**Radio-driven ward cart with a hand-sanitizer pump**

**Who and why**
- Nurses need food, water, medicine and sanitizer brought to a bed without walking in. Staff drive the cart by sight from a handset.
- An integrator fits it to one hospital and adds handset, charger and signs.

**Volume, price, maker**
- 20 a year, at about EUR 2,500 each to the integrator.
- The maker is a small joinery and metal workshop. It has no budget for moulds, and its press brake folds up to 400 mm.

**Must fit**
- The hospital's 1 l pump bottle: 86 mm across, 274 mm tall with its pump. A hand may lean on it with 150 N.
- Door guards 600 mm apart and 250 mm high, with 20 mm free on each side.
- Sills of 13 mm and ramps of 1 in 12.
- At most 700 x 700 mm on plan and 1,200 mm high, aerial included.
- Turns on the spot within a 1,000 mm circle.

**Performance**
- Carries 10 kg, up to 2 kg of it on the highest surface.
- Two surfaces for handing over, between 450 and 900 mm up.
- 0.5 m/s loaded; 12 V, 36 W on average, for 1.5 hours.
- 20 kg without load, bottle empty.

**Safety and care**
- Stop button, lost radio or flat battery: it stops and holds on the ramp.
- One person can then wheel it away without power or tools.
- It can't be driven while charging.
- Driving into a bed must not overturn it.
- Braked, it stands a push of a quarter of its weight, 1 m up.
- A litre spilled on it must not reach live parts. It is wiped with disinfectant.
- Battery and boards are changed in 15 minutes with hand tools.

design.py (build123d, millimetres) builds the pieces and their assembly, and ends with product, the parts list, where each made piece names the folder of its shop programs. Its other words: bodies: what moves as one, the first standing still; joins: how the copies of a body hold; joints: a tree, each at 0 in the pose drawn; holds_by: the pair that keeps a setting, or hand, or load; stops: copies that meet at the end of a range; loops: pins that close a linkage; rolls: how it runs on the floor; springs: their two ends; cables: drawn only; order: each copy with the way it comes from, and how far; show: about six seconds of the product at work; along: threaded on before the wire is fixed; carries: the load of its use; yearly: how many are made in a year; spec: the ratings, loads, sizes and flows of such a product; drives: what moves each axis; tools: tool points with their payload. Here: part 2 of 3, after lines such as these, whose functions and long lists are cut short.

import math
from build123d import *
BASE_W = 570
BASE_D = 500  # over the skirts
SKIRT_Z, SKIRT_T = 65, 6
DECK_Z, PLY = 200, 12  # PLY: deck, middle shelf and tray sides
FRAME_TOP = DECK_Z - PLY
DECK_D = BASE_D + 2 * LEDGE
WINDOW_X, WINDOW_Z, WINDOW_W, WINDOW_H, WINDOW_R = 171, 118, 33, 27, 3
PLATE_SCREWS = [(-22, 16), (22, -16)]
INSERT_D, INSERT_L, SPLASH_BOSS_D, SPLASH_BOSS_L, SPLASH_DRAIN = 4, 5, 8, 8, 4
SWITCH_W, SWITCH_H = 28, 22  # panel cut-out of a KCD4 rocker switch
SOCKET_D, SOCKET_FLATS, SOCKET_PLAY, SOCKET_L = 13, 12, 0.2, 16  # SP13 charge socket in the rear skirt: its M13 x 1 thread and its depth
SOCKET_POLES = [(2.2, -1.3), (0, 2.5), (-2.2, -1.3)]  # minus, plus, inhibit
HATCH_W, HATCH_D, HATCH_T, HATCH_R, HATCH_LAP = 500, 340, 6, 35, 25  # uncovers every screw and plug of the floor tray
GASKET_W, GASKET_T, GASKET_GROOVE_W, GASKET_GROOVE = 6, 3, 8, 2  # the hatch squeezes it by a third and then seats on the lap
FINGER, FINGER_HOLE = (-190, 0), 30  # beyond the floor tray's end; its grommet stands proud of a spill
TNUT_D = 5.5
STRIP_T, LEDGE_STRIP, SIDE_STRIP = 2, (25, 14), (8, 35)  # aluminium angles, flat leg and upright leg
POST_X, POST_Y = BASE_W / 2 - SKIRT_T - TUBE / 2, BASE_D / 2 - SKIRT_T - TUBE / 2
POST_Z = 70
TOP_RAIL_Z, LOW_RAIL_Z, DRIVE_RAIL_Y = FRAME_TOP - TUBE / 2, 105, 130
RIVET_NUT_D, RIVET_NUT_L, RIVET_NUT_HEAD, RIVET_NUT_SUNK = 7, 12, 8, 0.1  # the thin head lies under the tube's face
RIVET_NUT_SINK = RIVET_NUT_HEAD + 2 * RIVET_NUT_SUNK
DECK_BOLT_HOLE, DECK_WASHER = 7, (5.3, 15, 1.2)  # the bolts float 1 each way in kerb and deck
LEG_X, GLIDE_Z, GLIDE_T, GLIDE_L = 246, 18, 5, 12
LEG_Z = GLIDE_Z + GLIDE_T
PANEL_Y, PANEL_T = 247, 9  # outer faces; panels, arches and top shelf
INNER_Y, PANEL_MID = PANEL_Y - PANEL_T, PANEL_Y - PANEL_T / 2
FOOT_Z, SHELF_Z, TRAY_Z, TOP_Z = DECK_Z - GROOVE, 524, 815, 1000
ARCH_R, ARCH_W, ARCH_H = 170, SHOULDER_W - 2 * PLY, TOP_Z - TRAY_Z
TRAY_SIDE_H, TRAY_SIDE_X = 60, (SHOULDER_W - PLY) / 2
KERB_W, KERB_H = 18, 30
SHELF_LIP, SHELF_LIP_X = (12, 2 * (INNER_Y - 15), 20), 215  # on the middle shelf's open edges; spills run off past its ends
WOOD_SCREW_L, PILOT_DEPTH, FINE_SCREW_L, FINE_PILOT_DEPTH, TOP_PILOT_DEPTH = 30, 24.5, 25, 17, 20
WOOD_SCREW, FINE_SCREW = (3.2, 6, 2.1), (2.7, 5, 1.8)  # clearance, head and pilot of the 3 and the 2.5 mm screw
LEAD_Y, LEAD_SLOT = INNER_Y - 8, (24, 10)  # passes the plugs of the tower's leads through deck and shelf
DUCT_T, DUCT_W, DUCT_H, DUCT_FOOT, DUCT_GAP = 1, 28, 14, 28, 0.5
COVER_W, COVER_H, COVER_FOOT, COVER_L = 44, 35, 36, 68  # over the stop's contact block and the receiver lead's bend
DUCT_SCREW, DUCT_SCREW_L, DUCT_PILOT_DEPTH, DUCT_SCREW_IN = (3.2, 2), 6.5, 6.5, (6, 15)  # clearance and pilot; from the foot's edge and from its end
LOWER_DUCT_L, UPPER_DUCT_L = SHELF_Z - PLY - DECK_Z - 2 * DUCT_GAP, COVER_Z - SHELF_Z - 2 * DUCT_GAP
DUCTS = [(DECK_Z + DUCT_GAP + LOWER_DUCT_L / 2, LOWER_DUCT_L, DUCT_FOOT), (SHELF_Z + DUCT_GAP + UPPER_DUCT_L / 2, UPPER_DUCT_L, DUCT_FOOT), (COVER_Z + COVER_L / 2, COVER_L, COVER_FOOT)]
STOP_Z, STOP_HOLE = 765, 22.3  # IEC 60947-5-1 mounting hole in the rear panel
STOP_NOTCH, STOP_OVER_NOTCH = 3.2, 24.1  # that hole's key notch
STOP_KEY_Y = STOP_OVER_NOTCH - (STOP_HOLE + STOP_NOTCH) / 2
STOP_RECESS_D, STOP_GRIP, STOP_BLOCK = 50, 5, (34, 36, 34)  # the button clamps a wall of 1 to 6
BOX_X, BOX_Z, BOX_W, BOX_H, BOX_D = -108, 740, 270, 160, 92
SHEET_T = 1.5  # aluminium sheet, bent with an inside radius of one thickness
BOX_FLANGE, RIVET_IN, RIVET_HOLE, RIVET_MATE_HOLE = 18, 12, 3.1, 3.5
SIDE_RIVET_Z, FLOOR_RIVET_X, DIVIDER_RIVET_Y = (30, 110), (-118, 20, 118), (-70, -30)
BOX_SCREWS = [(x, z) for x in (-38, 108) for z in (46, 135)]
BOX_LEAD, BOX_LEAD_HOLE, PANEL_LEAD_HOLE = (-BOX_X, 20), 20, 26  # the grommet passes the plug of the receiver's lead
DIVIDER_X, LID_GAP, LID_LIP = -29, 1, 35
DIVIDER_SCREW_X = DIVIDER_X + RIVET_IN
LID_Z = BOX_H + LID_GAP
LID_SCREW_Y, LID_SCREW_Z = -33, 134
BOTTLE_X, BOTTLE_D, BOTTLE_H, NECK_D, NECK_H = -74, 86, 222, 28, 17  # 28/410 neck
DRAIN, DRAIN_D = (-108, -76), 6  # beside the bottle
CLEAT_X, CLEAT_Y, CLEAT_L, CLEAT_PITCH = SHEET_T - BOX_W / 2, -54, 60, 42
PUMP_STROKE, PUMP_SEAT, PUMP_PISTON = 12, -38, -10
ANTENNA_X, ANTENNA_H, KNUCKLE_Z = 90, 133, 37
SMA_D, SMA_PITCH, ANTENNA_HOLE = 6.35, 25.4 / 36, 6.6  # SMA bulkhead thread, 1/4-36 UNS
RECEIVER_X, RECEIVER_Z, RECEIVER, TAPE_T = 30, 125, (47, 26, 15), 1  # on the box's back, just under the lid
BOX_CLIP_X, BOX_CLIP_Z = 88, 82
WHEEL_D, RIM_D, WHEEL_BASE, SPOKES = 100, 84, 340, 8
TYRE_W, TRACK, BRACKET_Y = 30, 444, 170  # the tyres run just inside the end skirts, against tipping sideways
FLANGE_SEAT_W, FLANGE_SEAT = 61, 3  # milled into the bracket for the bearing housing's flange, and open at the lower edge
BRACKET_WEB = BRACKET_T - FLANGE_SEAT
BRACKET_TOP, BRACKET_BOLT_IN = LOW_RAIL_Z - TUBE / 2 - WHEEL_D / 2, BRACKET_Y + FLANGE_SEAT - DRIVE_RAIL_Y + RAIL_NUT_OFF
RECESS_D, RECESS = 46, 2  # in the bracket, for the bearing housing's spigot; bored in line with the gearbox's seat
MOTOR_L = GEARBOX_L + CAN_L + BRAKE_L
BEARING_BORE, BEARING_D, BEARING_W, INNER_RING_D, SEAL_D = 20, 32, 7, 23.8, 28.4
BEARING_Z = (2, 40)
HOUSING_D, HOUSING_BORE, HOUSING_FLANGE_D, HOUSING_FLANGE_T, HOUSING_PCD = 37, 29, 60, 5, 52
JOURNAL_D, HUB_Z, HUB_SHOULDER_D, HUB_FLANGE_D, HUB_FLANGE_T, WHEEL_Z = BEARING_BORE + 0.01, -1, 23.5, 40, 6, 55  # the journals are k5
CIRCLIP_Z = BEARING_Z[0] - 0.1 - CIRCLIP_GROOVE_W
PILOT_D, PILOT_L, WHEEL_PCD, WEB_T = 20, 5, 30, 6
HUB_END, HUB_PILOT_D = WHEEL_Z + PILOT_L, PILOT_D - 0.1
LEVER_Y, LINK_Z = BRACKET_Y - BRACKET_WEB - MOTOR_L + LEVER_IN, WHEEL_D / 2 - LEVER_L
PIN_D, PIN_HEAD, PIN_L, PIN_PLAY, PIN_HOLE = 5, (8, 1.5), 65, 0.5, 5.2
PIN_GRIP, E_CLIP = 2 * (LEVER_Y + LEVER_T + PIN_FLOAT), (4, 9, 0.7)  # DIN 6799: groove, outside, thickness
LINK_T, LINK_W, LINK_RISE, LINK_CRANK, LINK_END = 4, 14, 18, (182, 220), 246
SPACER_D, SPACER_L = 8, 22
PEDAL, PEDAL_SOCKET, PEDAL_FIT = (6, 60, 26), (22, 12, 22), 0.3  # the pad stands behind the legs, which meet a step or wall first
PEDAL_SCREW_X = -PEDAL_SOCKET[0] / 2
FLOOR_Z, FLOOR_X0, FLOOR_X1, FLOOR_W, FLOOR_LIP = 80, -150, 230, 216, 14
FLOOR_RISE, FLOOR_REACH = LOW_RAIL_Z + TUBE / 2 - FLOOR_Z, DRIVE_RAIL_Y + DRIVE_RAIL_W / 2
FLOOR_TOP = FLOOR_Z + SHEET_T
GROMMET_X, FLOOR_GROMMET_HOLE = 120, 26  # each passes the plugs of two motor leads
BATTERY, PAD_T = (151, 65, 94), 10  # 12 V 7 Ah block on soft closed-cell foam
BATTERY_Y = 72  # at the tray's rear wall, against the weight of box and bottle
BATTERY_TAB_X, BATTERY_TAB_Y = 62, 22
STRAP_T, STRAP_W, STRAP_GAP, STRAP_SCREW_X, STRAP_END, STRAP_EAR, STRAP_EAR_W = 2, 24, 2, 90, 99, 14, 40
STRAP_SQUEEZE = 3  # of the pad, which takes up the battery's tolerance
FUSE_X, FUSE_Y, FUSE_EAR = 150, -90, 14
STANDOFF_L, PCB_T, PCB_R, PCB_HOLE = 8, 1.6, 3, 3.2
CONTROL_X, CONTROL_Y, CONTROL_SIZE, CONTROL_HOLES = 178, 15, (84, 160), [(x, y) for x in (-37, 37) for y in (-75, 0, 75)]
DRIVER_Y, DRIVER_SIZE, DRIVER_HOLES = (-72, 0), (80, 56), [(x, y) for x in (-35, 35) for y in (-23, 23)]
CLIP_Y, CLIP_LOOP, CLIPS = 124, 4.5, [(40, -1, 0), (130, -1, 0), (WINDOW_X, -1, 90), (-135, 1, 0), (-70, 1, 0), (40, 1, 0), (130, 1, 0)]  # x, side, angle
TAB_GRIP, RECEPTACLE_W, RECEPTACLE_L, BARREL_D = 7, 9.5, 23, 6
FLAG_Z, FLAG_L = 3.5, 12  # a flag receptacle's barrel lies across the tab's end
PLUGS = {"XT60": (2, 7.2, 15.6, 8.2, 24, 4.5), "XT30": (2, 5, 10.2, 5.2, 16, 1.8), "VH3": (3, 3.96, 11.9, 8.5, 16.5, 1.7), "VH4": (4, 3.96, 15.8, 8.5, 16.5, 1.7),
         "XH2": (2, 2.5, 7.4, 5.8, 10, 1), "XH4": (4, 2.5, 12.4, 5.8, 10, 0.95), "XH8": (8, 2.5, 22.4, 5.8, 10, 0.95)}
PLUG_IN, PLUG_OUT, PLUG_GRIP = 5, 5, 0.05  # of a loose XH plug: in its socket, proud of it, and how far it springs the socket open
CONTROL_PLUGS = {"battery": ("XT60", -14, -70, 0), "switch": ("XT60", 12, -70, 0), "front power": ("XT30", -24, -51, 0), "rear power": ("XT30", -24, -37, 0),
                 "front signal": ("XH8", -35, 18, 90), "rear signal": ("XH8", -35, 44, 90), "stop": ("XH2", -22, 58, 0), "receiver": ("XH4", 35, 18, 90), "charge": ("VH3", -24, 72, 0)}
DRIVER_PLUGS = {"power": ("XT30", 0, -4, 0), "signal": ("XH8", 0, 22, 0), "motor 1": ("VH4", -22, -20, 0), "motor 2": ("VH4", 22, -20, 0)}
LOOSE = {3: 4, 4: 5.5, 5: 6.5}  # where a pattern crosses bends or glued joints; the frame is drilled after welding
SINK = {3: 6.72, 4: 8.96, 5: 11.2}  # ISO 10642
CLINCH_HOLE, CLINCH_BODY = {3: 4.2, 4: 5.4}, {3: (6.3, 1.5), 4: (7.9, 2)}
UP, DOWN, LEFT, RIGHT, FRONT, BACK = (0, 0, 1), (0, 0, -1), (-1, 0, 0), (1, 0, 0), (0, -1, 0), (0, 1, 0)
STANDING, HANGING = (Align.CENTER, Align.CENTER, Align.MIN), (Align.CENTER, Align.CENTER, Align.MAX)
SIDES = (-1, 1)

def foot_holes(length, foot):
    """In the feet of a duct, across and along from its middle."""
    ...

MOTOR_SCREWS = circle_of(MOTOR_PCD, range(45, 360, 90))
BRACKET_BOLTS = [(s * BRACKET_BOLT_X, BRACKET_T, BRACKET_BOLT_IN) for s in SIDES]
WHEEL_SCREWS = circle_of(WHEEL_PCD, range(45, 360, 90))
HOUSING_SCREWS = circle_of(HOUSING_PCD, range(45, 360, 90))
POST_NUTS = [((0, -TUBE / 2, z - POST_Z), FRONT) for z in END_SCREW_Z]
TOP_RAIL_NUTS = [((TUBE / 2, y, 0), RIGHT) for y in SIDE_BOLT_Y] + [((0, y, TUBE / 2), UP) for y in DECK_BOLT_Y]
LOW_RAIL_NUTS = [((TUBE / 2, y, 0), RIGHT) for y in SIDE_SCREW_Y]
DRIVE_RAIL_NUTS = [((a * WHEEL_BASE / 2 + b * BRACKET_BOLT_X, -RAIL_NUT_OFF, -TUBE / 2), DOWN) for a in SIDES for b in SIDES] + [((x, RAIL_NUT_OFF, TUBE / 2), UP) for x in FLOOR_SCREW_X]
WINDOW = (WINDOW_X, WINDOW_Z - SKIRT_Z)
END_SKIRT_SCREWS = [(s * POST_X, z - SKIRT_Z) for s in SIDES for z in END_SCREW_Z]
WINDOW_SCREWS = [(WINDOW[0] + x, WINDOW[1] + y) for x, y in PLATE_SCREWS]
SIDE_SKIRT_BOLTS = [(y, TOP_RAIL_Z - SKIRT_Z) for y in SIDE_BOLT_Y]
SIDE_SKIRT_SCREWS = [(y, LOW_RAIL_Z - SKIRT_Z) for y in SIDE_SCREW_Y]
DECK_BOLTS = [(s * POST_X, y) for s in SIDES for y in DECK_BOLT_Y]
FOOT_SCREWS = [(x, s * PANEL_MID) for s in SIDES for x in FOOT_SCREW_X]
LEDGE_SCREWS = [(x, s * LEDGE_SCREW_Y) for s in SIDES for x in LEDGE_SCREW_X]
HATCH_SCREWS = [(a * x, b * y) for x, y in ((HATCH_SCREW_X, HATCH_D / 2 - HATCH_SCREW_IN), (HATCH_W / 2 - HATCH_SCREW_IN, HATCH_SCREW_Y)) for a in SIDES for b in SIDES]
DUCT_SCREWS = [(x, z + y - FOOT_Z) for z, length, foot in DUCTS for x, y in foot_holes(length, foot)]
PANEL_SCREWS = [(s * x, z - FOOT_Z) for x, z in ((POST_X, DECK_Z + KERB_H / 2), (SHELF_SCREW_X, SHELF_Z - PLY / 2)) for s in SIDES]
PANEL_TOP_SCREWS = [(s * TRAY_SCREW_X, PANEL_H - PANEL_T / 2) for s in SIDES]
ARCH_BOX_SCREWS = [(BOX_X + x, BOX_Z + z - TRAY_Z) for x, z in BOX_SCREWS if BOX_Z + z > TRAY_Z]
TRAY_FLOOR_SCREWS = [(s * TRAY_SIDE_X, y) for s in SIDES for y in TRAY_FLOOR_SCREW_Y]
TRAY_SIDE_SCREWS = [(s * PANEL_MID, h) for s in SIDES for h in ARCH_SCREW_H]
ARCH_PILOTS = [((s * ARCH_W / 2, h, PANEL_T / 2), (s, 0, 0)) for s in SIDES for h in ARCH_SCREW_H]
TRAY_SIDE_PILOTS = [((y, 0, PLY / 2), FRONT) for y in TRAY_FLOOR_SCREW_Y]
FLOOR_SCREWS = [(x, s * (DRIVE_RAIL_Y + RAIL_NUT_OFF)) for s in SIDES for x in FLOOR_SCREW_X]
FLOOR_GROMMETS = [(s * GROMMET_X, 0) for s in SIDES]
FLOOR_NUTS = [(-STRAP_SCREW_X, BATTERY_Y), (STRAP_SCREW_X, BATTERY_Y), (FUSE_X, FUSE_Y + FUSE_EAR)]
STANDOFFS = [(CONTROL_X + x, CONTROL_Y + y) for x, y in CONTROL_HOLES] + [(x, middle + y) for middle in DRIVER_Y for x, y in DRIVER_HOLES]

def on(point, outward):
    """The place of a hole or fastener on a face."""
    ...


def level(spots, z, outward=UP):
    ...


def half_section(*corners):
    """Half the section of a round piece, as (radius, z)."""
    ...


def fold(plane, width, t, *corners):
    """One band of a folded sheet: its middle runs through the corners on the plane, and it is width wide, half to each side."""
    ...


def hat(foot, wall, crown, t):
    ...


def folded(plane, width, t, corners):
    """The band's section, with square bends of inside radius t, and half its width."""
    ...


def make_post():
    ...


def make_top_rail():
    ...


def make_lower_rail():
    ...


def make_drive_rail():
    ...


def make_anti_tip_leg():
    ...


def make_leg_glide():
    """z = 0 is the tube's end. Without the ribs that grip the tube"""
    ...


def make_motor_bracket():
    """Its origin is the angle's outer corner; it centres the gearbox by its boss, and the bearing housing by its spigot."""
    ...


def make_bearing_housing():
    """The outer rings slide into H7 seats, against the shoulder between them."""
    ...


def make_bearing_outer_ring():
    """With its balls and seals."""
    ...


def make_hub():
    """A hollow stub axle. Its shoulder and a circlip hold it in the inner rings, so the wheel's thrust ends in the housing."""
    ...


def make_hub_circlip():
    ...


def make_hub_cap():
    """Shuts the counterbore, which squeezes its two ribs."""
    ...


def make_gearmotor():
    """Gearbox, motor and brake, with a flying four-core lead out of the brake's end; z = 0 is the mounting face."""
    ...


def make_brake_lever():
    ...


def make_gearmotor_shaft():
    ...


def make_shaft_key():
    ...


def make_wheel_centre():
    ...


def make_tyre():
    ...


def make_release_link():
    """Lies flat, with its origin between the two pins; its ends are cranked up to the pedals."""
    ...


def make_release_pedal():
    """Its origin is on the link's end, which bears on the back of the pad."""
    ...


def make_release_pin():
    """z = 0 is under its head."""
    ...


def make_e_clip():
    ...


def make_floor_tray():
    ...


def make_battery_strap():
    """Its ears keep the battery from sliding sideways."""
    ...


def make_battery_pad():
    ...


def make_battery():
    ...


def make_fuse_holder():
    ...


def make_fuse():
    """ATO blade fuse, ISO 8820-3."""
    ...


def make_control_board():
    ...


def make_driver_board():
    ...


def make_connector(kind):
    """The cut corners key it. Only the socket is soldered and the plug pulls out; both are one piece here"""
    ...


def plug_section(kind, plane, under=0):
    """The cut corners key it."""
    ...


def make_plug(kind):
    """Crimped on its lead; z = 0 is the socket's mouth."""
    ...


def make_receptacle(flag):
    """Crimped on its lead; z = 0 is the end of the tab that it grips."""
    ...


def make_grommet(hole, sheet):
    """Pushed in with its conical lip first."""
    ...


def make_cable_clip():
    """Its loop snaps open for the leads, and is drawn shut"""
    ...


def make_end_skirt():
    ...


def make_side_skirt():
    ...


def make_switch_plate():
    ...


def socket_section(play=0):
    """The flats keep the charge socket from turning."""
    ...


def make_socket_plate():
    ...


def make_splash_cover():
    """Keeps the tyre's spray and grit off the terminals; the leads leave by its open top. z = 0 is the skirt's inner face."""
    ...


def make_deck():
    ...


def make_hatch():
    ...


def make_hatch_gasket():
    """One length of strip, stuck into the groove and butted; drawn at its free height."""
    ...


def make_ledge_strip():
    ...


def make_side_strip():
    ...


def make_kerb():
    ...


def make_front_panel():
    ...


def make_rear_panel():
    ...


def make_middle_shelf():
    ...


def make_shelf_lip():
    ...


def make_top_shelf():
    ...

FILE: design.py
def arch(holes):
    with BuildPart() as board:
        with BuildSketch():
            Rectangle(ARCH_W, ARCH_H, align=(Align.CENTER, Align.MIN))
            with Locations((0, ARCH_H - ARCH_R)):
                Circle(ARCH_R, mode=Mode.INTERSECT)
        extrude(amount=PANEL_T)
        with Locations(*[on(*pilot) for pilot in ARCH_PILOTS]):
            Hole(FINE_SCREW[2] / 2, FINE_PILOT_DEPTH)
        if holes:
            with Locations(*holes):
                Hole(LOOSE[4] / 2)
    return board.part


def make_front_arch():
    return arch(ARCH_BOX_SCREWS)


def make_rear_arch():
    return arch([])


def make_tray_side():
    with BuildPart() as side:
        Box(2 * PANEL_Y, TRAY_SIDE_H, PLY, align=(Align.CENTER, Align.MIN, Align.MIN))
        with Locations(*level(TRAY_SIDE_SCREWS, PLY)):
            CounterSinkHole(FINE_SCREW[0] / 2, FINE_SCREW[1] / 2, PLY, 90)
        with Locations(*[on(*pilot) for pilot in TRAY_SIDE_PILOTS]):
            Hole(WOOD_SCREW[2] / 2, PILOT_DEPTH)
    return side.part


def duct_bands(length, t=DUCT_T):
    return [fold(Plane.XZ, length, t, *hat(DUCT_FOOT, (DUCT_W + t) / 2, DUCT_H - t / 2, t))]


def duct_cover_bands(t=DUCT_T):
    crown, flap = COVER_H - t / 2, COVER_L / 2 + 1.5 * t
    return [fold(Plane.YZ, COVER_W - 2 * t, t, (0, crown), (flap, crown), (flap, DUCT_H + DUCT_GAP)), fold(Plane.XZ, COVER_L, t, *hat(COVER_FOOT, (COVER_W + t) / 2, crown, t))]


def duct(bands, length, foot):
    """Screwed to the panel over leads that are already laid."""
    with BuildPart() as cover:
        for band in bands:
            extrude(*folded(*band), both=True)
        with Locations(*foot_holes(length, foot)):
            Hole(DUCT_SCREW[0] / 2)
    return cover.part


def make_lower_duct():
    return duct(duct_bands(LOWER_DUCT_L), LOWER_DUCT_L, DUCT_FOOT)


def make_upper_duct():
    return duct(duct_bands(UPPER_DUCT_L), UPPER_DUCT_L, DUCT_FOOT)


def make_duct_cover():
    """The top shelf closes it above, its flap below."""
    return duct(duct_cover_bands(), COVER_L, COVER_FOOT)


# ======== Raised box
SIDE_RIVETS = [((s * BOX_W / 2, -RIVET_IN, z), (s, 0, 0)) for s in SIDES for z in SIDE_RIVET_Z]
FLOOR_RIVETS = [(x, -RIVET_IN) for x in FLOOR_RIVET_X]
DIVIDER_RIVETS = [(DIVIDER_SCREW_X, y) for y in DIVIDER_RIVET_Y]
CLEAT_FLOOR_RIVETS = [(CLEAT_X + RIVET_IN, CLEAT_Y + s * CLEAT_PITCH / 2) for s in SIDES]
CLEAT_SIDE_RIVETS = [((-BOX_W / 2, y, SHEET_T + RIVET_IN), LEFT) for _, y in CLEAT_FLOOR_RIVETS]


def box_shell_bands(t=SHEET_T):
    side, front = (BOX_W - t) / 2, t / 2 - BOX_D
    return [fold(Plane.XY.offset(BOX_H / 2 + t), BOX_H - 2 * t, t, (-side, 0), (-side, front), (side, front), (side, 0)),
            fold(Plane.YZ, BOX_W - 4 * t, t, (front, BOX_H), (front, t / 2), (-2 * t, t / 2))]


def make_box_shell():
    t = SHEET_T
    with BuildPart() as shell:
        for band in box_shell_bands():
            extrude(*folded(*band), both=True)
        with Locations(*[on(*rivet) for rivet in SIDE_RIVETS + CLEAT_SIDE_RIVETS], *FLOOR_RIVETS, *DIVIDER_RIVETS, *CLEAT_FLOOR_RIVETS):
            Hole(RIVET_HOLE / 2, t)
        with Locations(DRAIN):
            Hole(DRAIN_D / 2, t)
        with Locations(on((BOX_W / 2, LID_SCREW_Y, LID_SCREW_Z), RIGHT)):
            Hole(CLINCH_HOLE[3] / 2, t)
    return shell.part


def box_back_bands(t=SHEET_T):
    side = BOX_W / 2 - 1.5 * t
    return [fold(Plane.XY.offset(BOX_H / 2 + t), BOX_H - 2 * t, t, (-side, -BOX_FLANGE), (-side, -t / 2), (side, -t / 2), (side, -BOX_FLANGE)),
            fold(Plane.YZ, BOX_W - 6 * t, t, (-t / 2, BOX_H), (-t / 2, -t / 2), (-BOX_FLANGE, -t / 2))]


def make_box_back():
    """Its side flanges lie inside the shell, its lower flange under it."""
    t = SHEET_T
    with BuildPart() as back:
        for band in box_back_bands():
            extrude(*folded(*band), both=True)
        with Locations(*[on(*rivet) for rivet in SIDE_RIVETS], *FLOOR_RIVETS):
            Hole(RIVET_MATE_HOLE / 2, 2 * t)
        with Locations(*[on((x, 0, z), BACK) for x, z in BOX_SCREWS]):
            Hole(CLINCH_HOLE[4] / 2, t)
        with Locations(on((BOX_LEAD[0], 0, BOX_LEAD[1]), BACK)):
            Hole(BOX_LEAD_HOLE / 2, t)
    return back.part


def box_divider_bands(t=SHEET_T):
    web, tip = DIVIDER_X + t / 2, DIVIDER_X + BOX_FLANGE
    return [fold(Plane.XZ.offset(BOX_D / 2), BOX_D - 5 * t, t, (tip, 1.5 * t), (web, 1.5 * t), (web, LID_Z - t / 2), (tip, LID_Z - t / 2))]


def make_box_divider():
    t = SHEET_T
    with BuildPart() as divider:
        extrude(*folded(*box_divider_bands()[0]), both=True)
        with Locations(*DIVIDER_RIVETS):
            Hole(RIVET_MATE_HOLE / 2, 2 * t)
        with Locations((DIVIDER_SCREW_X, -BOX_D / 2, LID_Z)):
            Hole(CLINCH_HOLE[3] / 2, t)
    return divider.part


def box_cleat_bands(t=SHEET_T):
    web = CLEAT_X + t / 2
    return [fold(Plane.XZ.offset(-CLEAT_Y), CLEAT_L, t, (web, t + BOX_FLANGE), (web, 1.5 * t), (CLEAT_X + BOX_FLANGE, 1.5 * t))]


def make_box_cleat():
    """Hangs the floor's edge from the left side, next to the bottle."""
    with BuildPart() as cleat:
        extrude(*folded(*box_cleat_bands()[0]), both=True)
        with Locations(*CLEAT_FLOOR_RIVETS, *[on(*rivet) for rivet in CLEAT_SIDE_RIVETS]):
            Hole(RIVET_MATE_HOLE / 2, 2 * SHEET_T)
    return cleat.part


def box_lid_bands(t=SHEET_T):
    lip, top = (BOX_W + t) / 2, LID_Z + t / 2
    return [fold(Plane.XZ.offset(BOX_D / 2), BOX_D - t, t, (DIVIDER_X, top), (lip, top), (lip, LID_Z - LID_LIP))]


def make_box_lid():
    t = SHEET_T
    with BuildPart() as lid:
        extrude(*folded(*box_lid_bands()[0]), both=True)
        with Locations((DIVIDER_SCREW_X, -BOX_D / 2, LID_Z), on((BOX_W / 2, LID_SCREW_Y, LID_SCREW_Z), RIGHT)):
            Hole(LOOSE[3] / 2, t)
        with Locations((ANTENNA_X, -BOX_D / 2, LID_Z)):
            Hole(ANTENNA_HOLE / 2, t)
    return lid.part


def make_bottle():
    r, neck, shoulder = BOTTLE_D / 2, NECK_D / 2, BOTTLE_H - NECK_H
    with BuildPart() as bottle:
        for wall, mode in ((0, Mode.ADD), (1, Mode.SUBTRACT)):
            with BuildSketch(Plane.XZ) as section:
                Polygon((0, wall), (r - wall, wall), (r - wall, shoulder - wall), (neck - 2 * wall, shoulder - wall), (neck - 2 * wall, BOTTLE_H), (0, BOTTLE_H), align=None)
                low, high = section.vertices().group_by(Axis.X)[-1].sort_by(Axis.Y)
                fillet(low, 8 - wall)
                fillet(section.vertices().sort_by_distance(high.center())[0], 28 - wall)
            revolve(axis=Axis.Z, mode=mode)
    return bottle.part


def make_pump_body():
    """Screw collar, stem guide, chamber, valve seat and dip tube; z = 0 is the bottle's mouth."""
    tube = 4 - BOTTLE_H
    with BuildPart() as pump:
        revolve(half_section((4.6, 17), (7, 17), (9, 12), (14, 6), (16, 4), (17.5, 2), (17.5, -15), (NECK_D / 2, -15), (NECK_D / 2, 0), (8, 0), (8, -40), (3, -48), (3, tube), (2, tube),
                             (2, -46), (4, -42), (4, PUMP_SEAT), (7, PUMP_SEAT), (7, PUMP_PISTON + 4), (4.6, PUMP_PISTON + 4)), Axis.Z)
        with Locations((0, 0, -7)):
            with PolarLocations(17.8, 24):
                Box(1.4, 1.6, 16, mode=Mode.SUBTRACT)  # grip ribs
    return pump.part


def make_pump_head():
    """Piston, hollow stem, press pad and spout."""
    under = 17 + PUMP_STROKE
    with BuildPart() as head:
        with BuildSketch(Plane.XZ):
            with BuildLine():
                Polyline((0, 52), (0, PUMP_PISTON), (6.95, PUMP_PISTON), (6.95, PUMP_PISTON + 4), (4.5, PUMP_PISTON + 4), (4.5, under), (8, under), (8, 33))
                RadiusArc((8, 33), (22, 42), 20)
                Line((22, 42), (22, 46))
                RadiusArc((22, 46), (0, 52), -45)
            make_face()
        revolve(axis=Axis.Z)
        with BuildSketch(Plane.XZ) as spout:
            Polygon((0, 41), (0, 51), (-22, 51), (-43, 47), (-43, 39), (-36, 39), (-35, 41), align=None)
            fillet(spout.vertices().group_by(Axis.X)[0].sort_by(Axis.Y)[-1], 4)
        extrude(amount=5, both=True)
        with Locations((0, 0, 46)):
            Cylinder(2, 46 - PUMP_PISTON, align=HANGING, mode=Mode.SUBTRACT)
        with Locations(on((0, 0, 44), LEFT)):
            Cylinder(1.4, 39, align=STANDING, mode=Mode.SUBTRACT)
        with Locations((-39, 0, 45.5)):
            Cylinder(1.6, 7, align=HANGING, mode=Mode.SUBTRACT)
    return head.part


def make_pump_spring():
    with BuildPart() as spring:
        Cylinder(6, PUMP_PISTON - PUMP_SEAT, align=STANDING)
        Hole(5.1)
    return spring.part


def make_valve_ball():
    with BuildPart() as ball:
        Sphere(2.5)
    return ball.part


def make_antenna():
    with BuildPart() as antenna:
        revolve(half_section((0, -9), (SMA_D / 2, -9), (SMA_D / 2, 0), (5, 0), (5, 30), (4, 32), (4, 42), (4.8, 44), (3.2, ANTENNA_H), (0, ANTENNA_H)), Axis.Z)
        fillet(antenna.edges().group_by(Axis.Z)[-1], 2.5)
        with Locations((0, 0, KNUCKLE_Z)):  # the knuckle's pin, and the notch that the whip folds into
            Cylinder(1.8, 9.5, rotation=(90, 0, 0))
            with Locations((-3.5, 0)):
                Box(3, 10, 7, mode=Mode.SUBTRACT)
    return antenna.part


RECEIVER_SOCKET = Plane((RECEIVER[0] / 2, 0, RECEIVER[2] / 2), BACK, RIGHT)


def make_receiver():
    with BuildPart() as receiver:
        Box(*RECEIVER, align=STANDING)
        fillet(receiver.edges().filter_by(Axis.Z), 2)
        extrude(plug_section("XH4", RECEIVER_SOCKET, PLUG_GRIP), -PLUG_IN, mode=Mode.SUBTRACT)
    return receiver.part


def make_foam_tape():
    with BuildPart() as tape:
        Box(40, 20, TAPE_T, align=STANDING)
    return tape.part


# ======== Switches; z = 0 is the panel's outer face
def make_main_switch():
    with BuildPart() as switch:
        with BuildSketch():
            RectangleRounded(SWITCH_W + 3, SWITCH_H + 3, 2.5)
        extrude(amount=2)
        Box(SWITCH_W - 0.2, SWITCH_H - 0.2, 19, align=HANGING)
        with BuildSketch(Plane.XZ):  # snap wings
            Polygon((-SWITCH_W / 2 + 0.1, -8), (SWITCH_W / 2 - 0.1, -8), (SWITCH_W / 2 + 0.4, -SHEET_T), (-SWITCH_W / 2 - 0.4, -SHEET_T), align=None)
        extrude(amount=4, both=True)
        with Locations((0, 0, -19)):
            with GridLocations(11, 0, 2, 1):
                Box(0.8, 6.3, 9, align=HANGING)
        with Locations((0, 0, -4)):
            Box(24, 18, 6, align=STANDING, mode=Mode.SUBTRACT)
        Cylinder(1.05, 20.4, rotation=(90, 0, 0), mode=Mode.SUBTRACT)
    return switch.part


def make_switch_rocker():
    with BuildPart() as rocker:
        with BuildSketch(Plane.XZ):
            Polygon((-10.5, -2), (10.5, -2), (10.5, 5.5), (0, 4), (-10.5, 5.5), align=None)
        extrude(amount=8.9, both=True)
        Cylinder(1, 20, rotation=(90, 0, 0))
    return rocker.part


def make_charge_socket():
    """Its female contacts lie deep in the insert, and the keyway lets the charger's plug in one way only."""
    with BuildPart() as socket:
        extrude(socket_section(), -9)
        Cylinder(9.5, 2, align=STANDING)
        Cylinder(7, 9, align=STANDING)
        Cylinder(5, SOCKET_L - 4, align=HANGING)
        with BuildSketch(Plane.XY.offset(9)):
            Circle(5.6)
            Circle(4.6, mode=Mode.SUBTRACT)
            with Locations((0, -5)):
                Rectangle(1.6, 2.4)
            with Locations(*SOCKET_POLES):
                Circle(0.9)
        extrude(amount=-6, mode=Mode.SUBTRACT)
        with Locations(*SOCKET_POLES):
            Cylinder(1, SOCKET_L, align=HANGING)  # solder cups
    return socket.part


def make_stop_button():
    with BuildPart() as button:
        revolve(half_section((0, -20), (11, -20), (11, 0), (15, 0), (15, 8), (13, 10), (6, 10), (6, -2), (8, -2), (8, -10), (0, -10)), Axis.Z)
        with Locations((0, STOP_KEY_Y)):
            Cylinder(STOP_NOTCH / 2 - 0.15, 3, align=HANGING)  # lug against turning
    return button.part


def make_stop_head():
    with BuildPart() as head:
        revolve(half_section((0, -4), (7.9, -4), (7.9, -2), (5.9, -2), (5.9, 15), (12, 15), (20, 21), (20, 30), (0, 30)), Axis.Z)
        fillet(head.edges().group_by(Axis.Z)[-1], 6)
    return head.part


STOP_SOCKET = Plane((0, -STOP_BLOCK[1] / 2, LEAD_Y + STOP_GRIP - PANEL_Y), RIGHT, FRONT)


def make_stop_contact():
    """Clamping nut and contact block as one piece"""
    with BuildPart() as block:
        Box(*STOP_BLOCK, align=HANGING)
        fillet(block.edges().filter_by(Axis.Z), 4)
        Hole(11, 16)
        extrude(plug_section("XH2", STOP_SOCKET, PLUG_GRIP), -PLUG_IN, mode=Mode.SUBTRACT)
    return block.part


# ======== Fasteners
def socket_screw(profile, key, top, depth):
    with BuildPart() as screw:
        revolve(half_section(*profile), Axis.Z)
        with BuildSketch(Plane.XY.offset(top)):
            RegularPolygon(key / 2, 6, major_radius=False)
        extrude(amount=-depth, mode=Mode.SUBTRACT)
    return screw.part


def cross_screw(profile, width, top, depth):
    with BuildPart() as screw:
        revolve(half_section(*profile), Axis.Z)
        with Locations((0, 0, top)):
            Box(width, width / 5, depth, align=HANGING, mode=Mode.SUBTRACT)
            Box(width / 5, width, depth, align=HANGING, mode=Mode.SUBTRACT)
    return screw.part


def shank(d, length):
    return [(0, -length), (0.38 * d, -length), (d / 2, 0.12 * d - length)]


def make_cap_screw(d, length):
    head, key = {3: (5.5, 2.5), 4: (7, 3), 5: (8.5, 4)}[d]
    return socket_screw([*shank(d, length), (d / 2, 0), (head / 2, 0), (head / 2, 0.9 * d), (0.45 * head, d), (0, d)], key, d, 0.55 * d)


def make_button_screw(d, length):
    head, high, key = {4: (7.6, 2.2, 2.5), 5: (9.5, 2.75, 3)}[d]
    return socket_screw([*shank(d, length), (d / 2, 0), (head / 2, 0), (head / 2, 0.15 * high), (0.38 * head, 0.65 * high), (0.21 * head, high), (0, high)], key, high, 0.6 * high)


def make_countersunk_screw(d, length):
    return socket_screw([*shank(d, length), (d / 2, (d - SINK[d]) / 2), (SINK[d] / 2, 0), (0, 0)], {3: 2, 4: 2.5, 5: 3}[d], 0, 0.44 * d)


def make_pan_screw():
    return cross_screw([*shank(3, 6), (1.5, 0), (2.8, 0), (2.8, 1), (1.6, 2.4), (0, 2.4)], 3, 2.4, 1.4)


def make_tapping_screw(d=2.9, length=DUCT_SCREW_L):
    return cross_screw([(0, -length), (0.3, -length), (d / 2, 0.8 * d - length), (d / 2, 0), (2.75, 0), (2.75, 1.4), (1.8, 2.4), (0, 2.4)], 3, 2.4, 1.4)


def make_wood_screw(d, length):
    return cross_screw([(0, -length), (0.1, -length), (d / 2, 1.2 * d - length), (d / 2, -d / 2), (d, 0), (0, 0)], d, 0, 0.45 * d)


def make_washer(bore, outside, t, align=STANDING):
    with BuildPart() as washer:
        Cylinder(outside / 2, t, align=align)
        Hole(bore / 2)
    return washer.part


def make_thin_nut(d, flats, t):
    with BuildPart() as nut:
        with BuildSketch():
            RegularPolygon(flats / 2, 6, major_radius=False)
        extrude(amount=t)
        Hole(d / 2)
    return nut.part


def make_lock_nut(d=4, flats=7, t=3.2, collar=5):
    with BuildPart() as nut:
        add(make_thin_nut(d, flats, t))
        Cylinder(flats / 2 - 0.3, collar, align=STANDING)
        Hole(d / 2)
    return nut.part

def make_rivet_nut():
    """Without the bulb that setting raises behind the wall"""
    r, top = RIVET_NUT_D / 2, -RIVET_NUT_SUNK
    with BuildPart() as nut:
        revolve(half_section((2.7, top), (2.7, -4), (2.5, -4), (2.5, -RIVET_NUT_L), (r, -RIVET_NUT_L), (r, r - RIVET_NUT_SINK / 2), (RIVET_NUT_HEAD / 2, top)), Axis.Z)
    return nut.part


def make_clinch_nut(d):
    """Without the undercut and teeth that the sheet flows into"""
    with BuildPart() as nut:
        Cylinder(CLINCH_BODY[d][0] / 2, CLINCH_BODY[d][1], align=STANDING)
        Cylinder(CLINCH_HOLE[d] / 2, 0.9, align=HANGING)
        Hole(d / 2)
    return nut.part


def make_standoff():
    return make_washer(3, CLINCH_HOLE[3], STANDOFF_L)


def make_insert():
    """Without its knurl"""
    return make_washer(3, INSERT_D, INSERT_L, HANGING)


def make_t_nut():
    """Without its four prongs"""
    with BuildPart() as nut:
        Cylinder(7.5, 1, align=STANDING)
        Cylinder(TNUT_D / 2, 5.5, align=HANGING)
        Hole(4 / 2)
    return nut.part


def make_rivet():
    grip = 2 * SHEET_T
    with BuildPart() as rivet:
        with BuildSketch(Plane.XZ):
            with BuildLine():
                RadiusArc((0, 1.8), (2.6, 0), 2.8)
                Polyline((2.6, 0), (1.5, 0), (1.5, -grip), (2.6, -grip))
                RadiusArc((2.6, -grip), (0, -grip - 1.8), 2.8)
                Line((0, -grip - 1.8), (0, 1.8))
            make_face()
        revolve(axis=Axis.Z)
    return rivet.part


# ======== Places
def end_face(side, y, z, x=0):
    """On the front (-1) or the rear (1), facing out, with its own y up."""
    return Plane((x, side * y, z), (-side, 0, 0), (0, side, 0)).location


def side_face(side, x, z):
    """On the left (-1) or the right (1), facing out, with its own y up."""
    return Plane((side * x, 0, z), (0, side, 0), (side, 0, 0)).location


def turned(x, y, z, half_turn):
    return Location((x, y, z), (0, 0, 180 * half_turn))


CORNERS = [(a, b) for b in SIDES for a in SIDES]
WHEELS = ["front left wheel", "front right wheel", "rear left wheel", "rear right wheel"]
LEVERS = [wheel.replace("wheel", "lever") for wheel in WHEELS]
DRIVES = [end_face(b, BRACKET_Y, WHEEL_D / 2, a * WHEEL_BASE / 2) for a, b in CORNERS]
BRACKETS = [drive * Location((0, BRACKET_TOP, FLANGE_SEAT), (180, 0, 0)) for drive in DRIVES]
MOTORS = [drive * Location((0, 0, -BRACKET_WEB)) for drive in DRIVES]
BEARINGS = [drive * Location((0, 0, z)) for drive in DRIVES for z in BEARING_Z]
LINK_AT = Plane((0, LINK_T / 2, LINK_Z), RIGHT, FRONT).location
PINS = [end_face(-1, PIN_GRIP / 2, LINK_Z, s * WHEEL_BASE / 2) for s in SIDES]
PEDALS = [turned(s * LINK_END, 0, LINK_Z + LINK_RISE, s < 0) for s in SIDES]
LEGS = [Location((a * LEG_X, b * DRIVE_RAIL_Y, LEG_Z)) for a, b in CORNERS]
POSTS = [turned(a * POST_X, b * POST_Y, POST_Z, b > 0) for a, b in CORNERS]
TOP_RAILS = [turned(s * POST_X, 0, TOP_RAIL_Z, s < 0) for s in SIDES]
LOW_RAILS = [turned(s * POST_X, 0, LOW_RAIL_Z, s < 0) for s in SIDES]
DRIVE_RAILS = [turned(0, s * DRIVE_RAIL_Y, LOW_RAIL_Z, s < 0) for s in SIDES]
RIVET_NUTS = [tube * on(*nut) for tubes, nuts in ((POSTS, POST_NUTS), (TOP_RAILS, TOP_RAIL_NUTS), (LOW_RAILS, LOW_RAIL_NUTS), (DRIVE_RAILS, DRIVE_RAIL_NUTS)) for tube in tubes for nut in nuts]
END_SKIRTS = [end_face(s, BASE_D / 2 - SKIRT_T, SKIRT_Z) for s in SIDES]
SIDE_SKIRTS = [side_face(s, BASE_W / 2 - SKIRT_T, SKIRT_Z) for s in SIDES]
SWITCH_AT, SOCKET_AT = (skirt * Location(WINDOW) for skirt in END_SKIRTS)
PANELS = [end_face(s, INNER_Y, FOOT_Z) for s in SIDES]
ARCHES = [end_face(s, INNER_Y, TRAY_Z) for s in SIDES]
TRAY_SIDES = [side_face(s, ARCH_W / 2, TRAY_Z) for s in SIDES]
STOP_AT = end_face(1, PANEL_Y, STOP_Z)
STOP_CONTACT_AT = STOP_AT * Location((0, 0, -STOP_GRIP))
LOWER_DUCTS, UPPER_DUCTS, DUCT_COVERS = ([Plane((0, s * INNER_Y, z), (-s, 0, 0), (0, -s, 0)).location for s in SIDES] for z, _, _ in DUCTS)
BOX_AT = Location((BOX_X, -PANEL_Y, BOX_Z))
TAPE_AT = BOX_AT * Plane((RECEIVER_X, -SHEET_T, RECEIVER_Z), RIGHT, FRONT).location
RECEIVER_AT = TAPE_AT * Location((0, 0, TAPE_T))
BOX_CLIP_AT = BOX_AT * Plane((BOX_CLIP_X, -SHEET_T, BOX_CLIP_Z), UP, FRONT).location
RECEIVER_PLUG_AT, STOP_PLUG_AT = RECEIVER_AT * RECEIVER_SOCKET.location, STOP_CONTACT_AT * STOP_SOCKET.location
BOX_Y = -PANEL_Y - BOX_D / 2
PUMP_AT = Location((BOX_X + BOTTLE_X, BOX_Y, BOX_Z + SHEET_T + BOTTLE_H))
ANTENNA_AT = Location((BOX_X + ANTENNA_X, BOX_Y, BOX_Z + LID_Z + SHEET_T))
BOARD_Z = FLOOR_Z + STANDOFF_L
CONTROL_AT = Location((CONTROL_X, CONTROL_Y, BOARD_Z))
DRIVERS_AT = [turned(0, y, BOARD_Z, s > 0) for s, y in zip(SIDES, DRIVER_Y)]
BATTERY_Z = FLOOR_TOP + PAD_T - STRAP_SQUEEZE
FLANGE_Z = FLOOR_Z + FLOOR_RISE + SHEET_T
ROCKER_TILT = 11
# the ends of the tabs, facing out: minus and plus of the battery, both of the fuse holder, both of the switch
BATTERY_TABS = [Plane((BATTERY_TAB_X + 9, BATTERY_Y + s * BATTERY_TAB_Y, BATTERY_Z + BATTERY[2] + 4), BACK, RIGHT).location for s in (1, -1)]
FUSE_TABS = [Plane((FUSE_X + s * 26, FUSE_Y, FLOOR_TOP + 14), BACK, (s, 0, 0)).location for s in SIDES]
SWITCH_TABS = [SWITCH_AT * Plane((s * 5.5, 0, -28), BACK, DOWN).location for s in SIDES]
CONNECTORS = {kind: [board * Location((x, y, PCB_T), (0, 0, angle)) for board, plugs in ((CONTROL_AT, CONTROL_PLUGS), *((d, DRIVER_PLUGS) for d in DRIVERS_AT))
                     for k, x, y, angle in plugs.values() if k == kind] for kind in PLUGS}


def each(places, *inside):
    """Every place inside, on every one of the places."""
    return [place * (spot if isinstance(spot, Location) else Location(spot)) for place in places for spot in inside]


def copies_of(piece, places):
    return [place * piece for place in places]


if __name__ == "__main__":
    wheels = each(DRIVES, (0, 0, TRACK / 2 - BRACKET_Y))
    wood_screw, fine_screw = make_wood_screw(3, WOOD_SCREW_L), make_wood_screw(2.5, FINE_SCREW_L)
    assembly = Compound(children=[
        *copies_of(make_post(), POSTS),  # Post
        *copies_of(make_top_rail(), TOP_RAILS),  # Top rail
        *copies_of(make_lower_rail(), LOW_RAILS),  # Lower rail
        *copies_of(make_drive_rail(), DRIVE_RAILS),  # Drive rail
        *copies_of(make_anti_tip_leg(), LEGS),  # Anti-tip leg
        *copies_of(make_leg_glide(), LEGS),  # Leg glide
        *copies_of(make_rivet_nut(), RIVET_NUTS),  # Rivet nut

        *copies_of(make_motor_bracket(), BRACKETS),  # Motor bracket
        *copies_of(make_cap_screw(5, 20), each(BRACKETS, *[on(bolt, BACK) for bolt in BRACKET_BOLTS])),  # Bracket bolt
        *copies_of(make_gearmotor(), MOTORS),  # Gearmotor
        *copies_of(make_gearmotor_shaft(), MOTORS),  # Gearmotor shaft
        *copies_of(make_brake_lever(), MOTORS),  # Brake lever
        *copies_of(make_shaft_key(), MOTORS),  # Shaft key
        *copies_of(make_button_screw(4, 12), each(DRIVES, *level(MOTOR_SCREWS, -RECESS))),  # Motor screw
        *copies_of(make_bearing_housing(), DRIVES),  # Bearing housing
        *copies_of(make_cap_screw(3, 10), each(DRIVES, *level(HOUSING_SCREWS, HOUSING_FLANGE_T))),  # Housing screw
        *copies_of(make_bearing_outer_ring(), BEARINGS),  # Bearing outer ring
        *copies_of(make_washer(BEARING_BORE, INNER_RING_D, BEARING_W), BEARINGS),  # Bearing inner ring
        *copies_of(make_hub(), DRIVES),  # Hub
        *copies_of(make_hub_circlip(), each(DRIVES, (0, 0, CIRCLIP_Z))),  # Hub circlip
        *copies_of(make_hub_cap(), each(DRIVES, (0, 0, HUB_END))),  # Hub cap
        *copies_of(make_wheel_centre(), wheels),  # Wheel centre
        *copies_of(make_tyre(), wheels),  # Tyre
        *copies_of(make_button_screw(4, 12), each(DRIVES, *level(WHEEL_SCREWS, WHEEL_Z + WEB_T))),  # Wheel screw

        LINK_AT * make_release_link(),  # Release link-1
        *copies_of(make_release_pin(), PINS),  # Release pin
        *copies_of(make_e_clip(), each(PINS, Location((0, 0, -PIN_GRIP - E_CLIP[2]), (0, 0, 90)))),  # Pin clip
        *copies_of(make_washer(PIN_HOLE, SPACER_D, SPACER_L), [on((a * WHEEL_BASE / 2, b * (LINK_T / 2 + PIN_PLAY), LINK_Z), (0, b, 0)) for a in SIDES for b in SIDES]),  # Link spacer
        *copies_of(make_release_pedal(), PEDALS),  # Release pedal
        *copies_of(make_button_screw(4, 20), each(PEDALS, on((PEDAL_SCREW_X, -PEDAL_SOCKET[1] / 2, 0), FRONT))),  # Pedal screw
        *copies_of(make_lock_nut(), each(PEDALS, on((PEDAL_SCREW_X, PEDAL_SOCKET[1] / 2, 0), BACK))),  # Pedal nut

        Location((0, 0, FLOOR_Z)) * make_floor_tray(),  # Floor tray-1
        *copies_of(make_button_screw(5, 12), level(FLOOR_SCREWS, FLANGE_Z)),  # Tray screw
        *copies_of(make_clinch_nut(4), level(FLOOR_NUTS, FLOOR_Z, DOWN)),  # Tray nut
        *copies_of(make_standoff(), level(STANDOFFS, FLOOR_Z)),  # Standoff
        *copies_of(make_grommet(FLOOR_GROMMET_HOLE, SHEET_T), level(FLOOR_GROMMETS, FLOOR_Z)),  # Tray grommet
        *copies_of(make_cable_clip(), [Location((x, s * CLIP_Y, FLANGE_Z), (0, 0, angle)) for x, s, angle in CLIPS] + [BOX_CLIP_AT]),  # Cable clip
        Location((0, BATTERY_Y, FLOOR_TOP)) * make_battery_pad(),  # Battery pad-1
        Location((0, BATTERY_Y, BATTERY_Z)) * make_battery(),  # Battery-1
        Location((0, BATTERY_Y, FLOOR_TOP)) * make_battery_strap(),  # Battery strap-1
        *copies_of(make_button_screw(4, 10), [*level(FLOOR_NUTS[:2], FLOOR_TOP + STRAP_T), *level(FLOOR_NUTS[2:], FLOOR_TOP + 2.5)]),  # Strap screw
        Location((FUSE_X, FUSE_Y, FLOOR_TOP)) * make_fuse_holder(),  # Fuse holder-1
        Location((FUSE_X, FUSE_Y, FLOOR_TOP + 22)) * make_fuse(),  # Fuse-1
        CONTROL_AT * make_control_board(),  # Control board-1
        *copies_of(make_driver_board(), DRIVERS_AT),  # Driver board
        *copies_of(make_pan_screw(), level(STANDOFFS, BOARD_Z + PCB_T)),  # Board screw
        *copies_of(make_connector("XT60"), CONNECTORS["XT60"]),  # XT60 connector
        *copies_of(make_connector("XT30"), CONNECTORS["XT30"]),  # XT30 connector
        *copies_of(make_connector("VH3"), CONNECTORS["VH3"]),  # VH3 connector
        *copies_of(make_connector("VH4"), CONNECTORS["VH4"]),  # VH4 connector
        *copies_of(make_connector("XH2"), CONNECTORS["XH2"]),  # XH2 connector
        *copies_of(make_connector("XH4"), CONNECTORS["XH4"]),  # XH4 connector
        *copies_of(make_connector("XH8"), CONNECTORS["XH8"]),  # XH8 connector
        *copies_of(make_receptacle(flag=False), BATTERY_TABS + FUSE_TABS),  # Power receptacle
        *copies_of(make_receptacle(flag=True), SWITCH_TABS),  # Flag receptacle

        *copies_of(make_end_skirt(), END_SKIRTS),  # End skirt
        *copies_of(make_side_skirt(), SIDE_SKIRTS),  # Side skirt
        *copies_of(make_countersunk_screw(5, 16), each(END_SKIRTS, *level(END_SKIRT_SCREWS, SKIRT_T)) + each(SIDE_SKIRTS, *level(SIDE_SKIRT_SCREWS, SKIRT_T))),  # Skirt screw
        SWITCH_AT * make_switch_plate(),  # Switch plate-1
        SOCKET_AT * make_socket_plate(),  # Socket plate-1
        *copies_of(make_splash_cover(), (SWITCH_AT, SOCKET_AT)),  # Splash cover
        *copies_of(make_insert(), each((SWITCH_AT, SOCKET_AT), *level(PLATE_SCREWS, -SHEET_T))),  # Cover insert
        *copies_of(make_countersunk_screw(3, 12), each(END_SKIRTS, *level(WINDOW_SCREWS, SKIRT_T))),  # Plate screw
        SWITCH_AT * make_main_switch(),  # Main switch-1
        SWITCH_AT * Rotation(0, ROCKER_TILT, 0) * make_switch_rocker(),  # Switch rocker-1
        SOCKET_AT * make_charge_socket(),  # Charge socket-1
        SOCKET_AT * on((0, 0, -SHEET_T), DOWN) * make_thin_nut(SOCKET_D, 17, 3),  # Socket nut-1

        Location((0, 0, FRAME_TOP)) * make_deck(),  # Deck-1
        Location((0, 0, DECK_Z - HATCH_T)) * make_hatch(),  # Hatch-1
        Location((0, 0, DECK_Z - HATCH_T - GASKET_GROOVE)) * make_hatch_gasket(),  # Hatch gasket-1
        Location((*FINGER, DECK_Z - HATCH_T)) * make_grommet(FINGER_HOLE, HATCH_T),  # Finger grommet-1
        *copies_of(make_t_nut(), level(HATCH_SCREWS, FRAME_TOP, DOWN)),  # T-nut
        *copies_of(make_countersunk_screw(4, 12), level(HATCH_SCREWS, DECK_Z)),  # Hatch screw
        *copies_of(make_ledge_strip(), [Plane((0, s * (DECK_D / 2 + STRIP_T), DECK_Z + STRIP_T), (s, 0, 0), DOWN).location for s in SIDES]),  # Ledge strip
        *copies_of(make_wood_screw(2.5, 10), level(LEDGE_SCREWS, DECK_Z + STRIP_T)),  # Ledge screw
        *copies_of(make_side_strip(), [Plane((s * (BASE_W / 2 + STRIP_T), 0, DECK_Z + STRIP_T), (0, -s, 0), DOWN).location for s in SIDES]),  # Side strip
        *copies_of(make_cap_screw(5, 20), each(SIDE_SKIRTS, *level(SIDE_SKIRT_BOLTS, SKIRT_T + STRIP_T))),  # Side bolt
        *copies_of(make_kerb(), [Location((s * POST_X, 0, DECK_Z)) for s in SIDES]),  # Kerb
        *copies_of(make_washer(*DECK_WASHER), level(DECK_BOLTS, DECK_Z + KERB_H)),  # Deck washer
        *copies_of(make_button_screw(5, 55), level(DECK_BOLTS, DECK_Z + KERB_H + DECK_WASHER[2])),  # Deck bolt

        PANELS[0] * make_front_panel(),  # Front panel-1
        PANELS[1] * make_rear_panel(),  # Rear panel-1
        Location((0, 0, SHELF_Z - PLY)) * make_middle_shelf(),  # Middle shelf-1
        *copies_of(make_shelf_lip(), [Location((s * SHELF_LIP_X, 0, SHELF_Z)) for s in SIDES]),  # Shelf lip
        Location((0, 0, TRAY_Z - PANEL_T)) * make_top_shelf(),  # Top shelf-1
        ARCHES[0] * make_front_arch(),  # Front arch-1
        ARCHES[1] * make_rear_arch(),  # Rear arch-1
        *copies_of(make_tray_side(), TRAY_SIDES),  # Tray side
        *copies_of(wood_screw, each(PANELS, *level(PANEL_SCREWS, PANEL_T))),  # Panel screw
        *copies_of(fine_screw, each(PANELS, *level(PANEL_TOP_SCREWS, PANEL_T))),  # Top shelf screw
        *copies_of(fine_screw, each(TRAY_SIDES, *level(TRAY_SIDE_SCREWS, PLY))),  # Arch screw
        *copies_of(wood_screw, level(TRAY_FLOOR_SCREWS, TRAY_Z - PANEL_T, DOWN)),  # Tray side screw
        *copies_of(fine_screw, level(FOOT_SCREWS, FRAME_TOP, DOWN)),  # Foot screw
        *copies_of(make_lower_duct(), LOWER_DUCTS),  # Lower duct
        *copies_of(make_upper_duct(), UPPER_DUCTS),  # Upper duct
        *copies_of(make_duct_cover(), DUCT_COVERS),  # Duct cover
        *copies_of(make_tapping_screw(), each(PANELS, *level(DUCT_SCREWS, -DUCT_T, DOWN))),  # Duct screw
        STOP_AT * make_stop_button(),  # Stop button-1
        STOP_AT * make_stop_head(),  # Stop head-1
        STOP_CONTACT_AT * make_stop_contact(),  # Stop contact-1
        STOP_PLUG_AT * make_plug("XH2"),  # Stop plug-1

        BOX_AT * make_box_shell(),  # Box shell-1
        BOX_AT * make_box_back(),  # Box back-1
        BOX_AT * make_box_divider(),  # Box divider-1
        BOX_AT * make_box_cleat(),  # Box cleat-1
        BOX_AT * make_box_lid(),  # Box lid-1
        *copies_of(make_rivet(), each([BOX_AT], *[on(*rivet) for rivet in SIDE_RIVETS], *level(FLOOR_RIVETS, -SHEET_T, DOWN), *level(DIVIDER_RIVETS + CLEAT_FLOOR_RIVETS, 0, DOWN), *[on(*rivet) for rivet in CLEAT_SIDE_RIVETS])),  # Rivet
        *copies_of(make_clinch_nut(4), each([BOX_AT], *[on((x, -SHEET_T, z), FRONT) for x, z in BOX_SCREWS])),  # Box nut
        *copies_of(make_washer(4.3, 9, 0.8), each([BOX_AT], *[on((x, PANEL_T, z), BACK) for x, z in BOX_SCREWS])),  # Box washer
        *copies_of(make_button_screw(4, 14), each([BOX_AT], *[on((x, PANEL_T + 0.8, z), BACK) for x, z in BOX_SCREWS])),  # Box screw
        *copies_of(make_clinch_nut(3), each([BOX_AT], on((DIVIDER_SCREW_X, -BOX_D / 2, LID_Z - SHEET_T), DOWN), on((BOX_W / 2 - SHEET_T, LID_SCREW_Y, LID_SCREW_Z), LEFT))),  # Lid nut
        *copies_of(make_pan_screw(), each([BOX_AT], on((DIVIDER_SCREW_X, -BOX_D / 2, LID_Z + SHEET_T), UP), on((BOX_W / 2 + SHEET_T, LID_SCREW_Y, LID_SCREW_Z), RIGHT))),  # Lid screw
        BOX_AT * on((BOX_LEAD[0], 0, BOX_LEAD[1]), FRONT) * make_grommet(BOX_LEAD_HOLE, SHEET_T),  # Box grommet-1
        TAPE_AT * make_foam_tape(),  # Foam tape-1
        RECEIVER_AT * make_receiver(),  # Receiver-1
        RECEIVER_PLUG_AT * make_plug("XH4"),  # Receiver plug-1
        ANTENNA_AT * make_antenna(),  # Antenna-1
        ANTENNA_AT * on((0, 0, -SHEET_T), DOWN) * make_thin_nut(SMA_D, 8, 2),  # Antenna nut-1
        PUMP_AT * Location((0, 0, -BOTTLE_H)) * make_bottle(),  # Bottle-1
        PUMP_AT * make_pump_body(),  # Pump body-1
        PUMP_AT * make_pump_head(),  # Pump head-1
        PUMP_AT * Location((0, 0, PUMP_SEAT)) * make_pump_spring(),  # Pump spring-1
        PUMP_AT * Location((0, 0, -44.4)) * make_valve_ball(),  # Valve ball-1
    ])


# ======== Harness
def lead(d, colour, *corners):
    """A cable that runs straight from corner to corner, with bends of 3.3 diameters' radius."""
    points = [Vector(c) for c in corners]
    ways = [(b - a).normalized() for a, b in zip(points, points[1:])]
    through = [(points[0], ways[0])]
    for p, a, b in zip(points[1:], ways, ways[1:]):
        reach = 3.3 * d * math.tan(math.radians(a.get_angle(b)) / 2)
        through += [(p - a * reach, a), (p + b * reach, b)]
    through.append((points[-1], ways[-1]))
    return {"d": d, "finish": f"{colour} plastic", "through": [["chassis", [round(v, 2) for v in p], [round(v, 4) for v in w]] for p, w in through]}


def spot(place, x=0, y=0, z=0):
    return (place * Location((x, y, z))).position


def over(board, plug, pole, z):
    """The two corners by which a lead comes down from the height z into a pole of a connector (None: its middle)."""
    kind, x, y, angle = plug
    poles, pitch, _, _, height, _ = PLUGS[kind]
    top = spot(board * Location((x, y, PCB_T), (0, 0, angle)), 0 if pole is None else (pole - (poles + 1) / 2) * pitch, 0, height)
    return [Vector(top.X, top.Y, z), top]


def control(name, pole, z):
    return over(CONTROL_AT, CONTROL_PLUGS[name], pole, z)


def driver(side, name, pole, z):
    return over(DRIVERS_AT[side > 0], DRIVER_PLUGS[name], pole, z)


def tail(place, beyond=0):
    """Where a lead leaves its receptacle, or a point so far beyond."""
    return spot(place, z=RECEPTACLE_L - TAB_GRIP + beyond)


def motor_lead(motor, a, b):
    """Motor and brake. The rear driver lies turned round, like its motors."""
    start, y, high = spot(motor, z=-MOTOR_L), 3.1 * b, 128
    return lead(6, "black", start, (start.X, y, start.Z), (a * GROMMET_X, y, start.Z), (a * GROMMET_X, y, high), *driver(b, "motor 1" if a * b > 0 else "motor 2", None, high))


def drip_loop(side, x, y):
    """From a duct down under the deck, so that a spill drips off outside the floor tray, and up to the clips."""
    return [(x, side * LEAD_Y, 100), (x, side * 190, 100), (x, side * 158, CLIP_Z), (x, y, CLIP_Z)]


def switch_lead(pole, tab, s):
    start, x = spot(tab, FLAG_L, 0, FLAG_Z), WINDOW_X + s * 2.4
    return lead(4.2, "red", start, (start.X, start.Y, 150), (start.X, -185, 150), (x, -150, CLIP_Z), (x, -108, CLIP_Z), *control("switch", pole, 146))


CLIP_Z, RUN_OUT = FLANGE_Z + CLIP_LOOP, 20
MINUS, PLUS = BATTERY_TABS
FUSE_IN, FUSE_OUT = (tail(tab, 15) for tab in FUSE_TABS)
RECEIVER_TAIL, COAX = spot(RECEIVER_PLUG_AT, z=PLUG_OUT), spot(RECEIVER_AT, 0, -RECEIVER[1] / 2, RECEIVER[2] / 2)
LEAD_Z = BOX_Z + BOX_LEAD[1]
